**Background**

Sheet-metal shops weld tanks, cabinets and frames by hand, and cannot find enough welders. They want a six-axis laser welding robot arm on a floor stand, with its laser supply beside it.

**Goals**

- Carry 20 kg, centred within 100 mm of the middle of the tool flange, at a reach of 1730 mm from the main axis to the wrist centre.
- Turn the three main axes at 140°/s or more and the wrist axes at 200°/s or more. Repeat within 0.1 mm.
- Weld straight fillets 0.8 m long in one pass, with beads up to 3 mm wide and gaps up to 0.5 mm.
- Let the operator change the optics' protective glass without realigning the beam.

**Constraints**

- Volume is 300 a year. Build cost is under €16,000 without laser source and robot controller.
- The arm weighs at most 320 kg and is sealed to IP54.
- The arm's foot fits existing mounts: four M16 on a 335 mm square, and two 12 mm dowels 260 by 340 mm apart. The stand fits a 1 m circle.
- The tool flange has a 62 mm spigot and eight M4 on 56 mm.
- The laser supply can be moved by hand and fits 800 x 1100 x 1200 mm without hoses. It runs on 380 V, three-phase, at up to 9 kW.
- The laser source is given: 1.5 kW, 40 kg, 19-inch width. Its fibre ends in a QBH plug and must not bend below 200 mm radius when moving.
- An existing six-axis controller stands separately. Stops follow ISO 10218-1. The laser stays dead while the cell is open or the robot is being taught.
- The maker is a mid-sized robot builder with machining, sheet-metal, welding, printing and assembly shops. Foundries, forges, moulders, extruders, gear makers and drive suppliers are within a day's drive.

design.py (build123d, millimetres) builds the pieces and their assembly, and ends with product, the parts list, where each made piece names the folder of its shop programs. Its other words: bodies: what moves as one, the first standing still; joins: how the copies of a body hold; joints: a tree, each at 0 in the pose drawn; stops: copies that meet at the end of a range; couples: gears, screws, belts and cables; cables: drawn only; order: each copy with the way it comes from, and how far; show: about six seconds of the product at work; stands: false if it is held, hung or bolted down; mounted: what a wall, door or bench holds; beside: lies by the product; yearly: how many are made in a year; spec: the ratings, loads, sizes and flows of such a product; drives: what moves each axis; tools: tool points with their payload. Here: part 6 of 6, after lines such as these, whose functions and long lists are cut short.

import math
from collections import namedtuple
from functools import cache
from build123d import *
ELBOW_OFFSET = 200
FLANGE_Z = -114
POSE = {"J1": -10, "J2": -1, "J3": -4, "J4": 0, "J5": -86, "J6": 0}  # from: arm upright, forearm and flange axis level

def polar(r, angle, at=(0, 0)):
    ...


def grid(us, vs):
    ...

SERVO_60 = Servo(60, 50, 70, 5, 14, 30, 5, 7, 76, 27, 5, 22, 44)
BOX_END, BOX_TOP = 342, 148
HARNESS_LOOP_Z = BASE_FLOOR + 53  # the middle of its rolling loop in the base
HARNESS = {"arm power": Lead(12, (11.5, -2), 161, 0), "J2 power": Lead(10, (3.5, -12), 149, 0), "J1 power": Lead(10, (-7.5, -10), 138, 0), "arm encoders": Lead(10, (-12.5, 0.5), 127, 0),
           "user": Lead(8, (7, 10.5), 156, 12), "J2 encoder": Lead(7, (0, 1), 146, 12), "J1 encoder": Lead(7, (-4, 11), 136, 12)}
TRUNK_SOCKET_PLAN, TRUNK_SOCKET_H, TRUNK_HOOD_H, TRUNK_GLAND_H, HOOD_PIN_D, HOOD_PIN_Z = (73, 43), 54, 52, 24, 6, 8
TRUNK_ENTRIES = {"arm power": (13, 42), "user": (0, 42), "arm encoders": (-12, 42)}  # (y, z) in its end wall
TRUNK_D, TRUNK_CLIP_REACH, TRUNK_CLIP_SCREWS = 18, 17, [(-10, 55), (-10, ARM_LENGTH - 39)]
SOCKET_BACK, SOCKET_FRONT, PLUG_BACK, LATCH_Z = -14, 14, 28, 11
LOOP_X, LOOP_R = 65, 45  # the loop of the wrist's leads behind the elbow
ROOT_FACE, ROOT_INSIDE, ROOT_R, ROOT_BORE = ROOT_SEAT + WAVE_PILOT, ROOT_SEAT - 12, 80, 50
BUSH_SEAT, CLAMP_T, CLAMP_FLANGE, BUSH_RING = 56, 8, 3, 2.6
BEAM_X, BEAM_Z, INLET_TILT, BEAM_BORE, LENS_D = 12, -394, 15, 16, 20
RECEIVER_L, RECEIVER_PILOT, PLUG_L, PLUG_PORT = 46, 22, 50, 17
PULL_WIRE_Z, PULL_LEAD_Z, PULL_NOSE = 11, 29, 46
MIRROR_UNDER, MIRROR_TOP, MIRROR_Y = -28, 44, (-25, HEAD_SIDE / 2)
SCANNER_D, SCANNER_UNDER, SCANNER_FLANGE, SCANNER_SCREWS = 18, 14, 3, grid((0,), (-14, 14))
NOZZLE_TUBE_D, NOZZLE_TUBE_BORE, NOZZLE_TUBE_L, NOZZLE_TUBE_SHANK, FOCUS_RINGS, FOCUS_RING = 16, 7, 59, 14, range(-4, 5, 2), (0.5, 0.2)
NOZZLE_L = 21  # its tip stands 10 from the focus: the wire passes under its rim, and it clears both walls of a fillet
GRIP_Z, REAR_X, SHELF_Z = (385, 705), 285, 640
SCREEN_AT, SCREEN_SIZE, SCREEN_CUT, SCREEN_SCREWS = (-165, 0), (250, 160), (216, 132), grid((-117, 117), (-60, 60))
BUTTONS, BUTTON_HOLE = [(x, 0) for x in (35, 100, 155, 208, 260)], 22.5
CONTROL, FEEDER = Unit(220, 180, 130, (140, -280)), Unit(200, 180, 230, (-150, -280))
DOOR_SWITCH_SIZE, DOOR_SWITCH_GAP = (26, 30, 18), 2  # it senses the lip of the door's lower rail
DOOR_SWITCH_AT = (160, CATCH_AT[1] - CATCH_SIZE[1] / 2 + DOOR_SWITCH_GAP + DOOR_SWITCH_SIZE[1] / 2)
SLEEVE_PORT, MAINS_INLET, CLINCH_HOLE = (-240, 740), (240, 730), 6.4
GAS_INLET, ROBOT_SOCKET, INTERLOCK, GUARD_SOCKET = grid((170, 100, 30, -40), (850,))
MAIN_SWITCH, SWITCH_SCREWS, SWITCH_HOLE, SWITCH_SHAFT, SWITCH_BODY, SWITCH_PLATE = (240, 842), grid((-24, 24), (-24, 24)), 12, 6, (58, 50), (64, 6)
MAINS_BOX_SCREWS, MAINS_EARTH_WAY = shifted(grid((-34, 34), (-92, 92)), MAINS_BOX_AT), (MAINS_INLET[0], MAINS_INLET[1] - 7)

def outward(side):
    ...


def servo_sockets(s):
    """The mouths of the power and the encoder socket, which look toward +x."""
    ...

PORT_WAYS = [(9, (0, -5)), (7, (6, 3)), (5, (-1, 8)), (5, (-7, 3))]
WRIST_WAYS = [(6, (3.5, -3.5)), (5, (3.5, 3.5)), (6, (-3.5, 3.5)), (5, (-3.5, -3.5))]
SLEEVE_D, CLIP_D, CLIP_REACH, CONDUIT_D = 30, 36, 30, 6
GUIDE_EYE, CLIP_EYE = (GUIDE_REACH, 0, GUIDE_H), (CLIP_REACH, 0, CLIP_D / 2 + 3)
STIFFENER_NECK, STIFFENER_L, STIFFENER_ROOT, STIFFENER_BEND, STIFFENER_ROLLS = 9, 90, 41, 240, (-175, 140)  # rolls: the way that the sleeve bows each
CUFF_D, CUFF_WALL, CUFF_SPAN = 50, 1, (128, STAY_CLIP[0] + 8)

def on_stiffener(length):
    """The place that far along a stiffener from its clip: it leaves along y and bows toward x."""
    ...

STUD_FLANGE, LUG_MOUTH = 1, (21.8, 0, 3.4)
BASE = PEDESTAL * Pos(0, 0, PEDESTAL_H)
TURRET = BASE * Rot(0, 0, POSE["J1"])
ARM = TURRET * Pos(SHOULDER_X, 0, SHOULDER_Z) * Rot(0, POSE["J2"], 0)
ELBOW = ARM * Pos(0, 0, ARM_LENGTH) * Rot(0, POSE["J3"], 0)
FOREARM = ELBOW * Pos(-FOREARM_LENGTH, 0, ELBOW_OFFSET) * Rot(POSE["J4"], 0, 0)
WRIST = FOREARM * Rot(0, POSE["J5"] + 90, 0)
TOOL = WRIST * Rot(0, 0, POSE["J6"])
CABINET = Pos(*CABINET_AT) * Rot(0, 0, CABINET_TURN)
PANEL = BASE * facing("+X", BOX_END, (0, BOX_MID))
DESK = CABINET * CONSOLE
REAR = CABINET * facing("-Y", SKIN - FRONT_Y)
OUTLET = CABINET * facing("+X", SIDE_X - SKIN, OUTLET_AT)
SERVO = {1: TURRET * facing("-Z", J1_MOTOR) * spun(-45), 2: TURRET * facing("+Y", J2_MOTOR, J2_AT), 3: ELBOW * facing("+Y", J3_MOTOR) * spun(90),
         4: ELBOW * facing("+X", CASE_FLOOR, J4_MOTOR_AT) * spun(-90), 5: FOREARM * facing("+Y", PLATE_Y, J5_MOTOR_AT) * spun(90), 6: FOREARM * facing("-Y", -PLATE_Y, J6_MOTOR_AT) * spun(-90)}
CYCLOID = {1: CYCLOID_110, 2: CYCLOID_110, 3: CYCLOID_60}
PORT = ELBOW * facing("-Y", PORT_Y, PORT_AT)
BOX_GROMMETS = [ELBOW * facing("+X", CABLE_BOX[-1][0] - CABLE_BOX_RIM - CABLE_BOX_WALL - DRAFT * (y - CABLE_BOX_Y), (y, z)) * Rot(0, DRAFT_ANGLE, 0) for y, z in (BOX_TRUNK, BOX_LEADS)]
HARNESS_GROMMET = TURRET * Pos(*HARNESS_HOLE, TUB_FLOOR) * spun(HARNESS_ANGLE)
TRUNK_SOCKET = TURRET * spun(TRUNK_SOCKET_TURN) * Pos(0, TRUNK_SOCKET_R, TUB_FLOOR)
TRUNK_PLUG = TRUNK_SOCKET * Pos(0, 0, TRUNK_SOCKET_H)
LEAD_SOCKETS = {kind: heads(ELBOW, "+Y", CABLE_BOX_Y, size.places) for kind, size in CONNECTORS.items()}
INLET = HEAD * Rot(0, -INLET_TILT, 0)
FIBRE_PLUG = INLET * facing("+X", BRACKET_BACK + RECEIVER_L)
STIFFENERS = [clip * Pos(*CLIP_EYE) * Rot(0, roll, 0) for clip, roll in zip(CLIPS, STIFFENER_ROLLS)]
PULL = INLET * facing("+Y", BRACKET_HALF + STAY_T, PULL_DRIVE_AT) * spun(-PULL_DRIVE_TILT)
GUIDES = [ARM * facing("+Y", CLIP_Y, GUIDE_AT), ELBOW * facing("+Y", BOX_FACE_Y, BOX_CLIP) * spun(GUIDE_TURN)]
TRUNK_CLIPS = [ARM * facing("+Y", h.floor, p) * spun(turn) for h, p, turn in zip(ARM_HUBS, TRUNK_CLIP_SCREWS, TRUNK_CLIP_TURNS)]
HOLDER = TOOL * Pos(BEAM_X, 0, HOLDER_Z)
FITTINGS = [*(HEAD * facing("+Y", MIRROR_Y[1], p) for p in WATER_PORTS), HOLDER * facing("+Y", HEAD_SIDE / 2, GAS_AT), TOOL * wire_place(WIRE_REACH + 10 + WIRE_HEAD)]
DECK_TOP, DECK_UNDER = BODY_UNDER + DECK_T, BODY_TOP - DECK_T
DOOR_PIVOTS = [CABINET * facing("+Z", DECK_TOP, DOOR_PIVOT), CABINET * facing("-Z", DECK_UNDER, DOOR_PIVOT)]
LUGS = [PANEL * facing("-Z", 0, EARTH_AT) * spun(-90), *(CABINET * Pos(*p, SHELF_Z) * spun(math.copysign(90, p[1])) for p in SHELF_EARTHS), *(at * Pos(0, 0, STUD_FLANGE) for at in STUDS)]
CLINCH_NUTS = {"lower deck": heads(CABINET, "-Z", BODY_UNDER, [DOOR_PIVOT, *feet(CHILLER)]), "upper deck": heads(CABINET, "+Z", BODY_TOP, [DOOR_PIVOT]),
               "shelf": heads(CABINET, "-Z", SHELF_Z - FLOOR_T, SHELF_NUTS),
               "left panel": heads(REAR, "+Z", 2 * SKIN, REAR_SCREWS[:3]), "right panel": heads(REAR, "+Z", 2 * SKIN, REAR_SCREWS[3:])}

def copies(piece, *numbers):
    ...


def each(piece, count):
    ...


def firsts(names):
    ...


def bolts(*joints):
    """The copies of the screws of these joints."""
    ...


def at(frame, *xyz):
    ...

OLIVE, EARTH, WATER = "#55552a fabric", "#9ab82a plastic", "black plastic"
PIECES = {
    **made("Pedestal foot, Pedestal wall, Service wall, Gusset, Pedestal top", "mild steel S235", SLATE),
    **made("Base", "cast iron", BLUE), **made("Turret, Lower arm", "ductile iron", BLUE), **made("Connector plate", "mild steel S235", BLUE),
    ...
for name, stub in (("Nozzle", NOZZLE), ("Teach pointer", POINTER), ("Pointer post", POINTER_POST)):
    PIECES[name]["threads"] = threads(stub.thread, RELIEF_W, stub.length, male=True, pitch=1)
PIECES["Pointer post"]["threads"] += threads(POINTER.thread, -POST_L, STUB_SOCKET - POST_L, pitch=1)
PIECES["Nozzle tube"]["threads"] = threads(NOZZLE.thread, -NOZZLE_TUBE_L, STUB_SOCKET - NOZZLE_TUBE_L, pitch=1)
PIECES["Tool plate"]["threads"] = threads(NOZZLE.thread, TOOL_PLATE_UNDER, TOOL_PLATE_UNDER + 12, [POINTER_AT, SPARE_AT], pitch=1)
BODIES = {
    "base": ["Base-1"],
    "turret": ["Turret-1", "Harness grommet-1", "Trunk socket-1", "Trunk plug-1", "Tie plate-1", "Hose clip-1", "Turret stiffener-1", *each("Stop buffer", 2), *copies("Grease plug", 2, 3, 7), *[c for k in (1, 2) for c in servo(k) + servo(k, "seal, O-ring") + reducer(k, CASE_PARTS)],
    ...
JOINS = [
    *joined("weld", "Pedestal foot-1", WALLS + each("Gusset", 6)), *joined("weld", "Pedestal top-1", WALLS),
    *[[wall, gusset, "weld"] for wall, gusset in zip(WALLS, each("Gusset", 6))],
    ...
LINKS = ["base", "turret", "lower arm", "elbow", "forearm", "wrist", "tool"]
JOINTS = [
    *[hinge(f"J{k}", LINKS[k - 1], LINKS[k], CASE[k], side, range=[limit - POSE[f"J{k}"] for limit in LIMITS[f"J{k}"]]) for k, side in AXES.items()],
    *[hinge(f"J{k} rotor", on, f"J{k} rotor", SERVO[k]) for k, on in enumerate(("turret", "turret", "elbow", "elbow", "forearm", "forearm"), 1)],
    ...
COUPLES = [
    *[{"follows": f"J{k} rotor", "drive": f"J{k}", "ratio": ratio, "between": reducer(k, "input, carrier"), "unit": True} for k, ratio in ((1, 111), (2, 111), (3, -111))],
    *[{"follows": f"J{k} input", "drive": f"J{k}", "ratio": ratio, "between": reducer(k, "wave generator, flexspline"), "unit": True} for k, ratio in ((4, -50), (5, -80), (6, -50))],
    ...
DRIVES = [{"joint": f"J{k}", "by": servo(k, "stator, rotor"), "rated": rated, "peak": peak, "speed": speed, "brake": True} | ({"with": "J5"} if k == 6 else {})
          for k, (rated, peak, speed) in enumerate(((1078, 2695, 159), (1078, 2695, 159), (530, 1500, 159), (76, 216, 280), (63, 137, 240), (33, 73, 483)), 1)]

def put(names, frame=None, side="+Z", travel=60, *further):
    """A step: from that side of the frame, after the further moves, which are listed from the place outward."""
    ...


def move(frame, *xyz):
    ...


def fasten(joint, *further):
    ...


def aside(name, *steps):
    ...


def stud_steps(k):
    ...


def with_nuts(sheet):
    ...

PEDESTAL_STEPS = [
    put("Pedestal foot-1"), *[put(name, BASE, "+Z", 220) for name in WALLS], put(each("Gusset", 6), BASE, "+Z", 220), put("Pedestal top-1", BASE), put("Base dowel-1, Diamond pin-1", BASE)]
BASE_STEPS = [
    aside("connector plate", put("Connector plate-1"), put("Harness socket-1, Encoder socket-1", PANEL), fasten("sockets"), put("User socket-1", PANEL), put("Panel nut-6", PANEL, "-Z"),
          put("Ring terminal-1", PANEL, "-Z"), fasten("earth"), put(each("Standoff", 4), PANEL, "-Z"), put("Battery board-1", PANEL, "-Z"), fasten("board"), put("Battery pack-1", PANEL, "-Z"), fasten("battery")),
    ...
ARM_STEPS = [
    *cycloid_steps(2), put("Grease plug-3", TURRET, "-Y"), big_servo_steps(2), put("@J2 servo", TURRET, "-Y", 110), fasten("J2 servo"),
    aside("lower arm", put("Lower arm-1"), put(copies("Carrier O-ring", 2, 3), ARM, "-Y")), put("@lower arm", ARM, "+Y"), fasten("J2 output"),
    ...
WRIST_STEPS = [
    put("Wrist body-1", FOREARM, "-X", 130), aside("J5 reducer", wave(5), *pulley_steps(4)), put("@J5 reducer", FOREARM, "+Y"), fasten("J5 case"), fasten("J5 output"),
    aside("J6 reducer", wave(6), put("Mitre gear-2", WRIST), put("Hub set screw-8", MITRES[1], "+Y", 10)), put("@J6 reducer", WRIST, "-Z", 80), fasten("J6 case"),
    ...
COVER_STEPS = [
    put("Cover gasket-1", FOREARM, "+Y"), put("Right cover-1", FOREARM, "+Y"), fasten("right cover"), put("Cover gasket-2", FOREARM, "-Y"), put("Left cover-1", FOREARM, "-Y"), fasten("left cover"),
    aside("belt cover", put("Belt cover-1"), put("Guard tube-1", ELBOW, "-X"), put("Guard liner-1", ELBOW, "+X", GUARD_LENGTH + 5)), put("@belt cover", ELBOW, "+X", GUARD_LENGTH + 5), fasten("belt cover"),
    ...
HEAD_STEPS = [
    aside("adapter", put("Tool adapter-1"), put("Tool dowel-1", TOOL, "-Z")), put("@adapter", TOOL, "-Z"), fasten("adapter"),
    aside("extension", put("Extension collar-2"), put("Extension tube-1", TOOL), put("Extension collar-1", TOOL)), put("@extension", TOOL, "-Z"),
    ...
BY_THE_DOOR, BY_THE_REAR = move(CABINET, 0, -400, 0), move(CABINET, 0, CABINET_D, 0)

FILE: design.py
CABINET_STEPS = [
    aside("rear panel", put("Rear panel-1"), *stud_steps(1), put("Sleeve gland-1, Mains inlet-1, Gas coupling-1, User socket-2, Interlock socket-1, Guard socket-1, Switch handle-1", REAR, "-Z"),
          put(["Gland nut-1", "Main switch-1", *copies("Panel nut", 7, 8, 9, 10, 11)], REAR), fasten("main switch"), put("Mains box-1", REAR), fasten("mains box")),
    aside("outlet", put("Outlet plate-1"), put(each("Outlet nut", 2), OUTLET, "-Z", 10)),
    aside("grip", put("Grip strip-1"), put("Grip cap-1", CABINET, "-Z"), put("Grip cap-2", CABINET)),
    *[with_nuts(sheet) for sheet in CLINCH_NUTS],
    aside("door", put("Door-1"), put(each("Door rail", 2), CABINET, "+Y"), *stud_steps(2)),
    aside("cabinet", put("Cabinet floor-1"), put(each("Weld nut", 4), CABINET), *[put(name, CABINET, "+Z", 100) for name in (*each("Cabinet band", 2), *each("Plinth skirt", 2), *each("Plinth strip", 2), "Cabinet ledge-1", "@lower deck")],
          put("@right panel", CABINET, "+X", 120), put("@grip", CABINET, "+Y"), put("Corner backing-1", CABINET, "+Y"), put("@outlet", CABINET, "-X"), put("@shelf", CABINET, "-X"), put("@left panel", CABINET, "-X", 120),
          *[put(name, CABINET, "+Z", 130) for name in ("@upper deck", *copies("Cabinet band", 3, 4), "Cabinet ledge-2", *firsts("Front hood side, Rear hood side, Hood top"))],
          put("Corner backing-2", CABINET, "-X", 60, BY_THE_DOOR), put("Outlet cover-1", OUTLET), fasten("outlet"),
          *[put([f"Castor fork-{k}", f"Castor wheel-{k}"], CABINET, "-Z", 30) for k in range(1, 5)],
          put("Console plate-1", DESK), put(firsts("Touch screen, Stop button, Key switch, Red button, Orange button, Green button"), DESK),
          put(each("Panel nut", 5), DESK, "-Z", 220, BY_THE_REAR), put(bolts("screen"), DESK, "-Z", 220, BY_THE_DOOR),
          *[put(names, CABINET, "+Z", 25, BY_THE_DOOR) for names in ("Ring terminal-4", bolts("cabinet earth")[2:])],
          put("Door catch-1, Door switch-1", CABINET, "-Y"), fasten("catch", BY_THE_DOOR), *[put(name, CABINET, "-Y") for name in (*each("Pivot washer", 2), "@door", "Pivot washer-3")],
          *[put(f"Pivot screw-{k}", seat, "+Z", 80, move(CABINET, 60, 60, 0), BY_THE_REAR) for k, seat in enumerate(DOOR_PIVOTS, 1)],
          put("Chiller-1", CABINET, "+Y", 800), fasten("chiller", BY_THE_REAR), put("Weld control-1, Wire feeder-1", CABINET, "+Y", 860), fasten("control and feeder", BY_THE_REAR),
          put("Laser source-1", CABINET, "+Y", 650), fasten("laser", BY_THE_REAR),
          *[put(names, CABINET, "+Z", 25, BY_THE_REAR) for names in (copies("Ring terminal", 2, 3), bolts("cabinet earth")[:2])], put("@rear panel", CABINET, "+Y"), fasten("rear panel")),
    put("@cabinet", CABINET, "+X", 400)]


FRAMES = {link: (link, frame) for link, frame in zip(LINKS, (BASE, TURRET, ARM, ELBOW, FOREARM, WRIST, TOOL))} | {"cabinet": ("base", CABINET), "panel": ("base", PANEL), "inlet": ("tool", INLET)}


def via(place, *points):
    link, frame = FRAMES[place]
    return [[link, at(frame, *p)] for p in points]


def straight(link, frame, middle, side, *lengths):
    """A straight stretch through a clip, a guide or a grommet's hole."""
    return [[link, at(frame, *(Vector(middle) + outward(side) * length))] for length in lengths]


def plugged(link, frame, mouth, side, length):
    """The last stretch of a cable, straight into a mouth that looks toward that side."""
    return straight(link, frame, mouth, side, length, 0)


def bow(before, after):
    """Two stretches with the free bend between them."""
    a, b, c, d = (Vector(p) for _, p in before[-2:] + after[:2])
    reach = 0.42 * (c - b).length
    bend = Bezier(b, b + (b - a).normalized() * reach, c + (c - d).normalized() * reach, c)
    return before + [[after[0][0], [round(v, 3) for v in bend @ t]] for t in (0.25, 0.5, 0.75)] + after


def cable(d, *stretches, finish="black rubber"):
    return {"d": d, "finish": finish, "through": [p for stretch in stretches for p in stretch]}


def servo_lead(k, socket, length):
    return plugged(("turret", "elbow", "forearm")[(k - 1) // 2], SERVO[k], servo_sockets(CYCLOID[k].servo if k < 4 else SERVO_60)[socket], "+X", length)


def harness_lead(name, socket, inside, tub, end):
    """From its place (y, z) in a socket of the connector plate round the column in a rolling loop, and up through the turret's floor."""
    d, way, r, lift = HARNESS[name]
    rise = 44 - lift
    turn = [(-162 - math.degrees(u / r), HARNESS_LOOP_Z + v) for u, v in (polar(rise, angle) for angle in range(-90, 91, 45))]
    loop = [*grid((-75, -105, -135), (HARNESS_LOOP_Z - rise,)), *turn, *grid((-135, -105, -75, -52), (HARNESS_LOOP_Z + rise,))]
    return cable(d, via("base", (BOX_END - 9, *socket), (BOX_END - 30, *socket), *inside), bow(via("base", *[(*polar(r, angle), z) for angle, z in loop]), straight("turret", HARNESS_GROMMET, way, "+Z", -24, -10, 4)),
                 via("turret", *tub), end)


def trunk_entry(name):
    return plugged("turret", TRUNK_SOCKET, (TRUNK_SOCKET_PLAN[0] / 2 - 9, *TRUNK_ENTRIES[name]), "+X", 10)


def lead_socket(k, socket):
    """Out of the back of that servo's motor or signal socket on the plug plate."""
    return straight("elbow", LEAD_SOCKETS[("Motor", "Signal")[socket]][k - 3], (0, 0, SOCKET_BACK + 4), "-Z", 0, 6)


def trunk_tail(d, way, seat):
    """From its place in the arm trunk's end to a plug."""
    return cable(d, bow(straight("elbow", BOX_GROMMETS[0], way, "+Z", 6, -2), plugged("elbow", seat, (0, 0, PLUG_BACK - 4), "+Z", 5)))


def port_lead(way, inside, outside, lead):
    """From the plug plate down the neck and out at the port."""
    d, place = PORT_WAYS[way]
    return cable(d, lead_socket(3 + way // 2, way % 2), via("elbow", *inside), straight("elbow", PORT, place, "+Z", -14, 0, 16), via("elbow", *outside), lead)


def wrist_lead(k, socket, inside, ahead):
    """From the plug plate out of the cable box, round a free loop and through the guard tube. Only the box's grommet and the forearm's clamp
    grip it, 0.7 m apart, so J4's 190 degrees twist it by 275 a metre; it is torsion cable for 360."""
    d, (y, down) = WRIST_WAYS[2 * (6 - k) + socket]
    z, near = ELBOW_OFFSET - 0.85 * down, 0.85 * y
    loop = [(*polar(LOOP_R - near, angle, (LOOP_X, LOOP_R)), z) for angle in range(90, -91, -45)]
    return cable(d, lead_socket(k, socket), via("elbow", *inside), bow(straight("elbow", BOX_GROMMETS[1], (-y, -down), "+Z", -3, 3, 10), via("elbow", (LOOP_X - 40, *loop[0][1:]), *loop)),
                 via("elbow", *[(x, near, z) for x in (10, -45, -150, -250)]), via("forearm", (ROOT_INSIDE + 6, y, -down), (ROOT_INSIDE - CLAMP_FLANGE, y, -down), *ahead), servo_lead(k, socket, 6))


def stiffened(link, k, *lengths):
    return [[link, at(STIFFENERS[k] * on_stiffener(length) if length else STIFFENERS[k])] for length in lengths]


# The process sleeve is canvas over an interlocked bend-limiting conduit, which locks at a radius of 200 and takes all pull, so the fibre lies loose in it.
# It is clamped at the cabinet's gland and, in bend stiffeners, on the turret and on the head
#   A loop on the floor gives J1 the 0.8 m that it winds round the tub.
#   From the elbow's guide to the head hang 0.78 m, of which the weld asks 0.63. A wider move of the wrist slides more out of the bow behind the shoulder,
#   and the weight of the run down the lower arm draws it back; the controller's soft limits for this head keep the wrist within that slack.
DRESS = [*via("cabinet", (-240, 468, 740), (-240, 525, 740), (-237, 642, 704), (-220, 743, 573), (-183, 774, 390), (-126, 813, 200), (-80, 956, 53), (-165, 1157, 17), (-395, 1198, 17),
              (-551, 1009, 17), (-533, 748, 36), (-477, 484, 101), (-437, 207, 180)),
         *via("base", (525, -277, -3), (297, -282, 99)), *via("turret", (253, -143, 217)), *stiffened("turret", 0, 99, 54, 0, -54, -99), *via("turret", (243, 239, 190), (266, 391, 177), (257, 536, 298), (161, 549, 473)),
         *via("lower arm", (193, 449, 72), (108, 340, 171), (65, 275, 292)), *straight("lower arm", GUIDES[0], GUIDE_EYE, "-Y", -20, 20),
         *via("lower arm", (93, 271, 552), (199, 296, 668), (289, 310, 815)), *via("elbow", (269, 300, 216), (125, 275, 313), (-31, 243, 281)), *straight("elbow", GUIDES[1], GUIDE_EYE, "+Y", -20, 20)]
SLEEVE = [*DRESS, *via("elbow", (-175, 235, 90), (-184, 247, 59), (-230, 245, -78), (-302, 159, -168)), *via("inlet", (432, 70, -63), (388, 34, -38)), *stiffened("tool", 1, -99, -54, -STIFFENER_NECK)]


def in_sleeve(angle, count=len(SLEEVE)):
    """The way of a line that lies beside the fibre; angle is its place about the fibre at the head."""
    offset, line = Vector(move(INLET, 0, *polar(8, angle))), []
    for (_, before), (link, middle), (_, after) in reversed(list(zip(SLEEVE[:1] + SLEEVE, SLEEVE, SLEEVE[1:] + SLEEVE[-1:]))):
        way = (Vector(after) - Vector(before)).normalized()
        offset = (offset - way * offset.dot(way)).normalized() * offset.length
        line.insert(0, [link, [round(v, 3) for v in Vector(middle) + offset]])
    return line[:count]


def in_cuff(angle):
    return in_sleeve(angle) + via("inlet", *[(x, *polar(r, angle)) for x, r in ((224, 8), (185, 17), (160, 18), (CUFF_SPAN[0] + 6, 18))])


def fitted(k, length):
    return plugged("tool", FITTINGS[k], (0, 0, 10), "+Z", length)


def crimped(k, link="base"):
    return plugged(link, LUGS[k], LUG_MOUTH, "+X", 12)


def control_top(x, y):
    return (x, y, SHELF_Z + CONTROL.h), (x, y, SHELF_Z + CONTROL.h + 40)


J2_POWER = harness_lead("J2 power", (-120, 84), [(257, -102, 71), (189, -78, 47), (114, -101, 32)], [(138, -72, 250), (63, -90, 303), (12, -112, 391), (-8, -125, 468)], servo_lead(2, 0, 14))
J2_ENCODER = harness_lead("J2 encoder", (-58, 92), [(250, -57, 83), (176, -65, 65), (111, -99, 50)], [(130, -51, 261), (58, -98, 318), (2, -127, 393), (-27, -152, 474)], servo_lead(2, 1, 24))

# Supply: 380 V three-phase 14 A from the mains inlet through the lockable main switch, which cuts all four poles, to the weld control. Its breakers feed the chiller (5 A) through
#   a contactor and the laser (8 A) through two in series; its 24 V 6 A feeds screen, buttons, door switch, gas valve, feeder, pull drive and the scanner's 15 V driver.
#   Frame, door and rear panel each have their earth.
# Safety: the weld control has two two-channel safety relays, which watch the contactors' mirror contacts and are reset by the green button.
#   The stop relay's channels run through the stop button and, by the interlock socket, through the robot's and the pendant's stops. It drops all three contactors and,
#   by the rear panel's user socket, the robot's stop input, which cuts the drives; the weld's start comes in there too.
#   The guard relay's channels run through the cabinet's door switch and, by the guard socket, through the cell's door switches and the automatic position of the robot's mode key.
#   It drops both laser contactors and the robot's guard input, for which in teach mode the pendant's three-position enabling switch stands. With either socket empty the laser stays dead.
#     a stop pressed:                        drives off                          laser contactors open
#     automatic, doors shut and reset:       drives on                           laser contactors closed
#     automatic, a door open:                drives off                          laser contactors open
#     teach, doors open or shut:             drives on while enabled, 250 mm/s   laser contactors open
#   Key switch, the chiller's flow and temperature contact, the scanner driver's ready contact and the fibre plug's contacts lie in series on the laser's enable input.
# Drives: the robot's controller, in a cabinet of its own, has six 380 V drives (J1, J2: 9 A, 27 peak; J3: 6 A, 18 peak; J4 to J6: 1.6 A, 5 peak), each with a 24 V 1 A
#   output and a pair of cores for its own brake. They come in at the harness socket, from which the leads of J1 and J2 run unbroken to their servos.
#   J3 to J6 (12 phases, 8 brake and 24 encoder cores, earth) and the 16 user cores pass the turret's trunk socket, 62 contacts, into the arm trunk, whose tails plug into the elbow's plug plate.
#   Without drive power, the controller's battery release unit plugs into the harness socket and frees one brake at a time.
# Encoders: 5 V 1 A and data from the drives at the encoder socket, by the same ways; the fused battery board holds each at 3.3 V when the drives are off.
#   It has two battery plugs, and the new pack goes on before the old one comes off.
#   Each servo has one lead for motor and brake and one for its encoder. The base's user socket has 16 cores, which end at the elbow's spare socket.
CABLES = [
    harness_lead("arm power", (-120, 60), [(262, -105, 51), (192, -88, 38), (122, -109, 40)], [(158, -29, 239)], trunk_entry("arm power")),
    harness_lead("arm encoders", (-58, 66), [(250, -54, 57), (171, -55, 41), (101, -84, 29)], [(133, -26, 231)], trunk_entry("arm encoders")),
    harness_lead("user", (118, 84), [(266, 70, 93), (182, 11, 65), (130, -87, 64)], [(151, -28, 229)], trunk_entry("user")),
    harness_lead("J1 power", (-120, 108), [(254, -98, 87), (185, -67, 48), (108, -92, 29)], [(139, -51, 268), (112, -7, 299), (113, 43, 297), (98, 77, 333)], servo_lead(1, 0, 8)),
    harness_lead("J1 encoder", (-58, 80), [(245, -79, 83), (172, -51, 50), (99, -89, 44)], [(138, -30, 250), (119, 15, 303), (105, 55, 348), (74, 64, 385)], servo_lead(1, 1, 8)),
    J2_POWER | {"finish": OLIVE}, J2_ENCODER | {"finish": OLIVE},
    cable(20, J2_POWER["through"][-6:], finish=OLIVE),  # a sleeve over its run in the open
    cable(3, via("panel", (70, -26, -12), (88, -20, -18), (88, 10, -30), (76, 20, -24), (74, 20, -11.6))),
    cable(5, via("panel", (30, 20, -11.6), (24, 20, -36), (-14, 20, -50), (-52, 20, -36), (-58, 20, -9))),
    cable(4, crimped(0)[::-1], via("panel", (-26, 20, -18), (-48, 8, -45), (-68, -28, -47), (-69, -34, -44), (-120, -24, -9)), finish=EARTH),
    cable(TRUNK_D, straight("turret", TRUNK_PLUG, (0, 0, TRUNK_HOOD_H), "+Z", 0, TRUNK_GLAND_H), via("turret", (111, 99, 356), (120, 106, 389), (138, 137, 446), (130, 185, 490), (83, 227, 510)),
          via("lower arm", (168, 235, -1), (106, 214, -4), (54, 179, 10), (27, 160, 33)), straight("lower arm", TRUNK_CLIPS[0], (TRUNK_CLIP_REACH, 0, TRUNK_D / 2 + 3), "-Y", -12, 12),
          via("lower arm", (-14, 156, 105), (-13, 168, 185), (0, 177, 300), (0, 173, 425), (0, 161, 505), (0, 143, 585), (2, 124, 660), (7, 116, 709), (7, 117, 733), (20, 143, 781), (35, 181, 819)),
          via("elbow", (29, 189, 134), (-50, 147, 176)), straight("elbow", BOX_GROMMETS[0], (0, 0), "+Z", 14, -2)),
    *[trunk_tail(d, polar(6, angle), seat) for d, angle, seat in zip((6, 5, 5, 5), (-70, -20, 25, 70), LEAD_SOCKETS["Motor"])],
    *[trunk_tail(4, polar(6.5, angle), seat) for angle, seat in zip((240, 200, 160, 120), LEAD_SOCKETS["Signal"])],
    trunk_tail(5, (0, 0), LEAD_SOCKETS["Spare"][0]),
    port_lead(0, [(-183, 34, 151), (-158, 17, 110), (-136, -9, 64)], [(-132, -102, 55), (-116, -128, -1), (-100, -112, -68), (-37, -112, -124)], servo_lead(3, 0, 18)),
    port_lead(1, [(-163, 40, 160), (-139, 10, 120), (-128, -11, 73)], [(-125, -109, 61), (-106, -127, 6), (-89, -133, -58), (-33, -139, -98)], servo_lead(3, 1, 22)),
    port_lead(2, [(-187, 35, 173), (-159, 2, 120), (-142, -16, 84)], [(-141, -94, 76), (-178, -108, 90)], servo_lead(4, 0, 35)),
    port_lead(3, [(-171, 36, 176), (-166, -2, 122), (-148, -14, 76)], [(-147, -98, 72), (-175, -116, 94)], servo_lead(4, 1, 35)),
    wrist_lead(5, 0, [(-170, 44, 215), (-144, 58, 223), (-154, 112, 220), (-152, 134, 219)], [(484, -12, 0), (471, -35, 16), (455, -42, 27), (402, -49, 21)]),
    wrist_lead(5, 1, [(-155, 50, 212), (-139, 55, 223), (-154, 125, 233), (-150, 135, 227)], [(482, -8, 8), (468, -29, 30), (459, -39, 38), (409, -45, 24)]),
    wrist_lead(6, 0, [(-168, 43, 233), (-138, 64, 238), (-152, 115, 244), (-144, 136, 231)], [(483, 11, 7), (470, 33, 17), (448, 46, 24)]),
    wrist_lead(6, 1, [(-154, 47, 228), (-137, 49, 214), (-151, 115, 205), (-142, 136, 218)], [(481, 6, -3), (461, 25, 8), (452, 41, 27)]),
    # The sleeve holds the fibre, water out and back, gas and the scanner's lead, and as far as the elbow the wire conduit.
    cable(SLEEVE_D, SLEEVE, finish=OLIVE),
    cable(7, via("cabinet", (160, 120, 817), (130, -20, 840), (-60, -100, 845), (-240, 80, 810), (-240, 380, 742)), SLEEVE, plugged("tool", FIBRE_PLUG, (0, 0, PLUG_L), "+Z", 25), finish="yellow plastic"),
    # Water: from the chiller through the fibre plug, on under the bracket through the mirror body, and back over the tool plate.
    cable(6, via("cabinet", (-160, 446, 535), (-169, 449, 579), (-185, 446, 647), (-226, 405, 706)), in_sleeve(90), via("inlet", (224, 0, 9)), plugged("tool", FIBRE_PLUG, (0, PLUG_PORT, 27), "+Z", 18), finish=WATER),
    cable(6, plugged("tool", FIBRE_PLUG, (0, -PLUG_PORT, 13), "-Z", 18)[::-1], via("inlet", (100, 2, -29), (72, 22, -30), (51, 55, -24), (28, 61, -18)), fitted(0, 16), finish=WATER),
    cable(6, via("cabinet", (-130, 446, 535), (-149, 472, 583), (-145, 428, 649), (-236, 404, 764)), in_cuff(40),
          via("tool", (117, 9, -334), (118, -2, -290), (105, 10, -259), (79, 40, -265), (62, 79, -310), (31, 68, -360)), fitted(1, 16), finish=WATER),
    cable(6, via("cabinet", *control_top(50, -210), (-21, -160, 869), (-220, 81, 853), (-223, 374, 751)), in_cuff(-45), via("tool", (111, 17, -400), (90, 59, -435), (27, 72, -463)), fitted(2, 16), finish=WATER),
    cable(5, via("cabinet", *control_top(75, -210), (1, -150, 886), (-211, 95, 845), (-210, 425, 843)), in_cuff(140),
          via("tool", (115, -15, -333), (113, -14, -290), (100, 3, -261), (72, 36, -266), (48, 42, -303), (29, 24, -324), (19, 10, -336), (BEAM_X, 0, BEAM_Z + MIRROR_TOP + SCANNER_FLANGE))),
    # Filler wire, push and pull: the feeder's rolls push with a set force that only makes up the liner's drag, and the pull drive, 0.2 m from the tip, sets the speed.
    cable(CONDUIT_D, via("cabinet", (-225, -190, 740), (-235, -100, 740), (-248, 380, 740)), in_sleeve(-130, len(DRESS)),
          via("elbow", (-151, 221, 111), (-175, 267, 29), (-257, 307, -59), (-385, 216, -108)), via("inlet", (345, 80, 19)), plugged("tool", PULL, (PULL_NOSE - 10, 0, PULL_WIRE_Z), "+X", 14)),
    cable(CONDUIT_D, bow(straight("tool", PULL, (10 - PULL_NOSE, 0, PULL_WIRE_Z), "-X", 0, 10), fitted(3, 8))),
    cable(4, via("cabinet", *control_top(62, -222), (-12, -160, 885), (-220, 86, 864), (-238, 381, 756)), in_cuff(0), via("inlet", (119, 17, 10), (110, 28, 30), (110, 58, 26), (118, 67, -20)),
          plugged("tool", PULL, (6 - PULL_NOSE, 0, PULL_LEAD_Z), "-X", 6)),
    # Mains: three phases and neutral from the inlet to the main switch inside their box, and on to the weld control.
    *[cable(4, bow(straight("base", REAR, (MAINS_INLET[0] + u, MAINS_INLET[1] + 2, 20), "+Z", 0, 4), plugged("base", REAR, (MAIN_SWITCH[0] + 3 * u, MAIN_SWITCH[1] - SWITCH_BODY[0] / 2, 44), "-Y", 30)))
      for u in (-6, -2, 2, 6)],
    cable(12, via("cabinet", *control_top(225, -215), (232, -140, 862), (240, 200, 846)), straight("base", REAR, (*MAIN_SWITCH, SWITCH_BODY[1]), "+Z", 60, 30, 0)),
    cable(4, crimped(1)[::-1], via("cabinet", (194, 443, 666), (207, 376, 716)), straight("base", REAR, (*MAINS_EARTH_WAY, 20), "+Z", 66, 54, 42, 0), finish=EARTH),
    cable(4, straight("base", CABINET, (*DOOR_SWITCH_AT, DECK_TOP + 10), "+Y", DOOR_SWITCH_SIZE[1] / 2, 20), via("cabinet", (164, -388, 215), (170, -402, 400), (170, -412, 600), (170, -406, 672), (170, -370, 690))),
    cable(4, crimped(2)[::-1], via("cabinet", (135, 445, 655), (170, 450, 680), (135, 465, 700)), crimped(4), finish=EARTH),
    cable(4, crimped(3)[::-1], via("cabinet", (-290, -410, 640), (-270, -440, 610), (-252, -462, 670)), crimped(5, "door"), finish=EARTH),
    *[cable(8, via("cabinet", *control_top(x, -210), (x, -150, 862), (socket[0] + 4, 380, 850), (socket[0], 455, 850))) for x, socket in ((140, ROBOT_SOCKET), (122, INTERLOCK), (90, GUARD_SOCKET))],
    cable(6, via("cabinet", *control_top(170, -210), (170, -150, 862), (170, 380, 850), (170, 458, 850)), finish=WATER),
    *[cable(d, via("cabinet", *control_top(x, -225), (x, -185, 868), (x, -125, 860), (x, -110, 817))) for d, x in ((10, 198), (7, 105))],  # the laser's supply, and its enable and control
    *[cable(d, via("cabinet", (x, -370, 690), (x, -412, 665), (x, -415, 560), (x, -370, 495), (x, -180, 480))) for d, x in ((10, 140), (5, 110))],  # the chiller's supply and its alarm contact
    *[cable(12, via("cabinet", (x, 446, 535), (x, 448, 580), (x, 450, 645), (x, 415, 715), (x, 330, 730)), finish="blue plastic") for x in (20, 70)],
    cable(6, via("cabinet", (30, -280, 730), (-10, -280, 722), (-50, -280, 730))),
    cable(6, via("cabinet", *control_top(45, -330), (-20, -325, 900)), plugged("base", DESK, (*SCREEN_AT, -26.5), "-Z", 45)),
    *[cable(4, via("cabinet", *control_top(80 + 36 * k, -330)), plugged("base", DESK, (*p, -38.5), "-Z", 50)) for k, p in enumerate(BUTTONS)],
]

SEAM_POSES = [(6.9, -58, 72.3, 30.4, -15.5, -1.3), (7.1, -48, 54.4, 29.9, -8.8, -5.5), (7.5, -37.6, 37.1, 29.7, -3, -9.2), (8.1, -27, 21.2, 29.8, 1.4, -12.4), (9, -16.4, 6.7, 29.9, 4.2, -15.1),
              (10.3, -5, -6.7, 29.9, 5.5, -17.2), (12, 6.1, -17.9, 29.7, 4.7, -18.7), (14.4, 17.4, -27.3, 29.1, 1.9, -19.8), (17.9, 29, -34.9, 28.4, -3.3, -20.8)]
AWAY_POSE = (45, 35, -44, 0, 0, 30)

product = {
    "name": "Six-axis laser welding robot",
    "yearly": 300,
    "pieces": PIECES,
    "bodies": BODIES,
    "joins": JOINS,
    "joints": JOINTS,
    "stops": [{"joint": "door", "at": 0, "between": ["Door rail-1", "Door catch-1"]}],
    "couples": COUPLES,
    "drives": DRIVES,
    "tools": [{"on": "Tool flange-1", "at": at(TOOL, 0, 0, FLANGE_Z), "payload_kg": 20}],
    "cables": CABLES,
    "order": PEDESTAL_STEPS + BASE_STEPS + ARM_STEPS + WRIST_STEPS + COVER_STEPS + HEAD_STEPS + CABINET_STEPS,
    "show": [{"move": dict(zip(POSE, SEAM_POSES[0])), "seconds": 1.2}, *[{"move": dict(zip(POSE, angles)), "seconds": 0.4, "steady": True} for angles in SEAM_POSES[1:]],
             {"move": dict(zip(POSE, AWAY_POSE)), "seconds": 0.8}, {"move": dict.fromkeys(POSE, 0), "seconds": 1}],
    "stands": False,
    "mounted": ["Pedestal foot-1"],  # by six M16 bonded floor anchors, 125 deep
    "beside": ["Cabinet floor-1"],  # the whole cabinet stands there on its castors, whose swivels and wheels are no joints here
    "spec": {"grams": 605000, "volts": 380, "watts": 9000, "ip": 54, "mates": [["Base-1", "holes 335"], ["Tool flange-1", "PCD 56"]],
             "loads": [{"on": "Tool flange-1", "newtons": 400, "way": [0, 0, -1], "at": at(TOOL, 0, 0, FLANGE_Z)}],  # the payload at 2 g
             "flows": [{"of": "water", "bar": 3, "in": at(FITTINGS[0], 0, 0, 12), "out": at(FITTINGS[1], 0, 0, 12), "bore": 2},
                       {"of": "argon", "bar": 0.2, "in": at(FITTINGS[2], 0, 0, 12), "out": at(HOLDER, 0, 0, 2 - NOZZLE_TUBE_L - NOZZLE_L), "bore": 2}]},
}
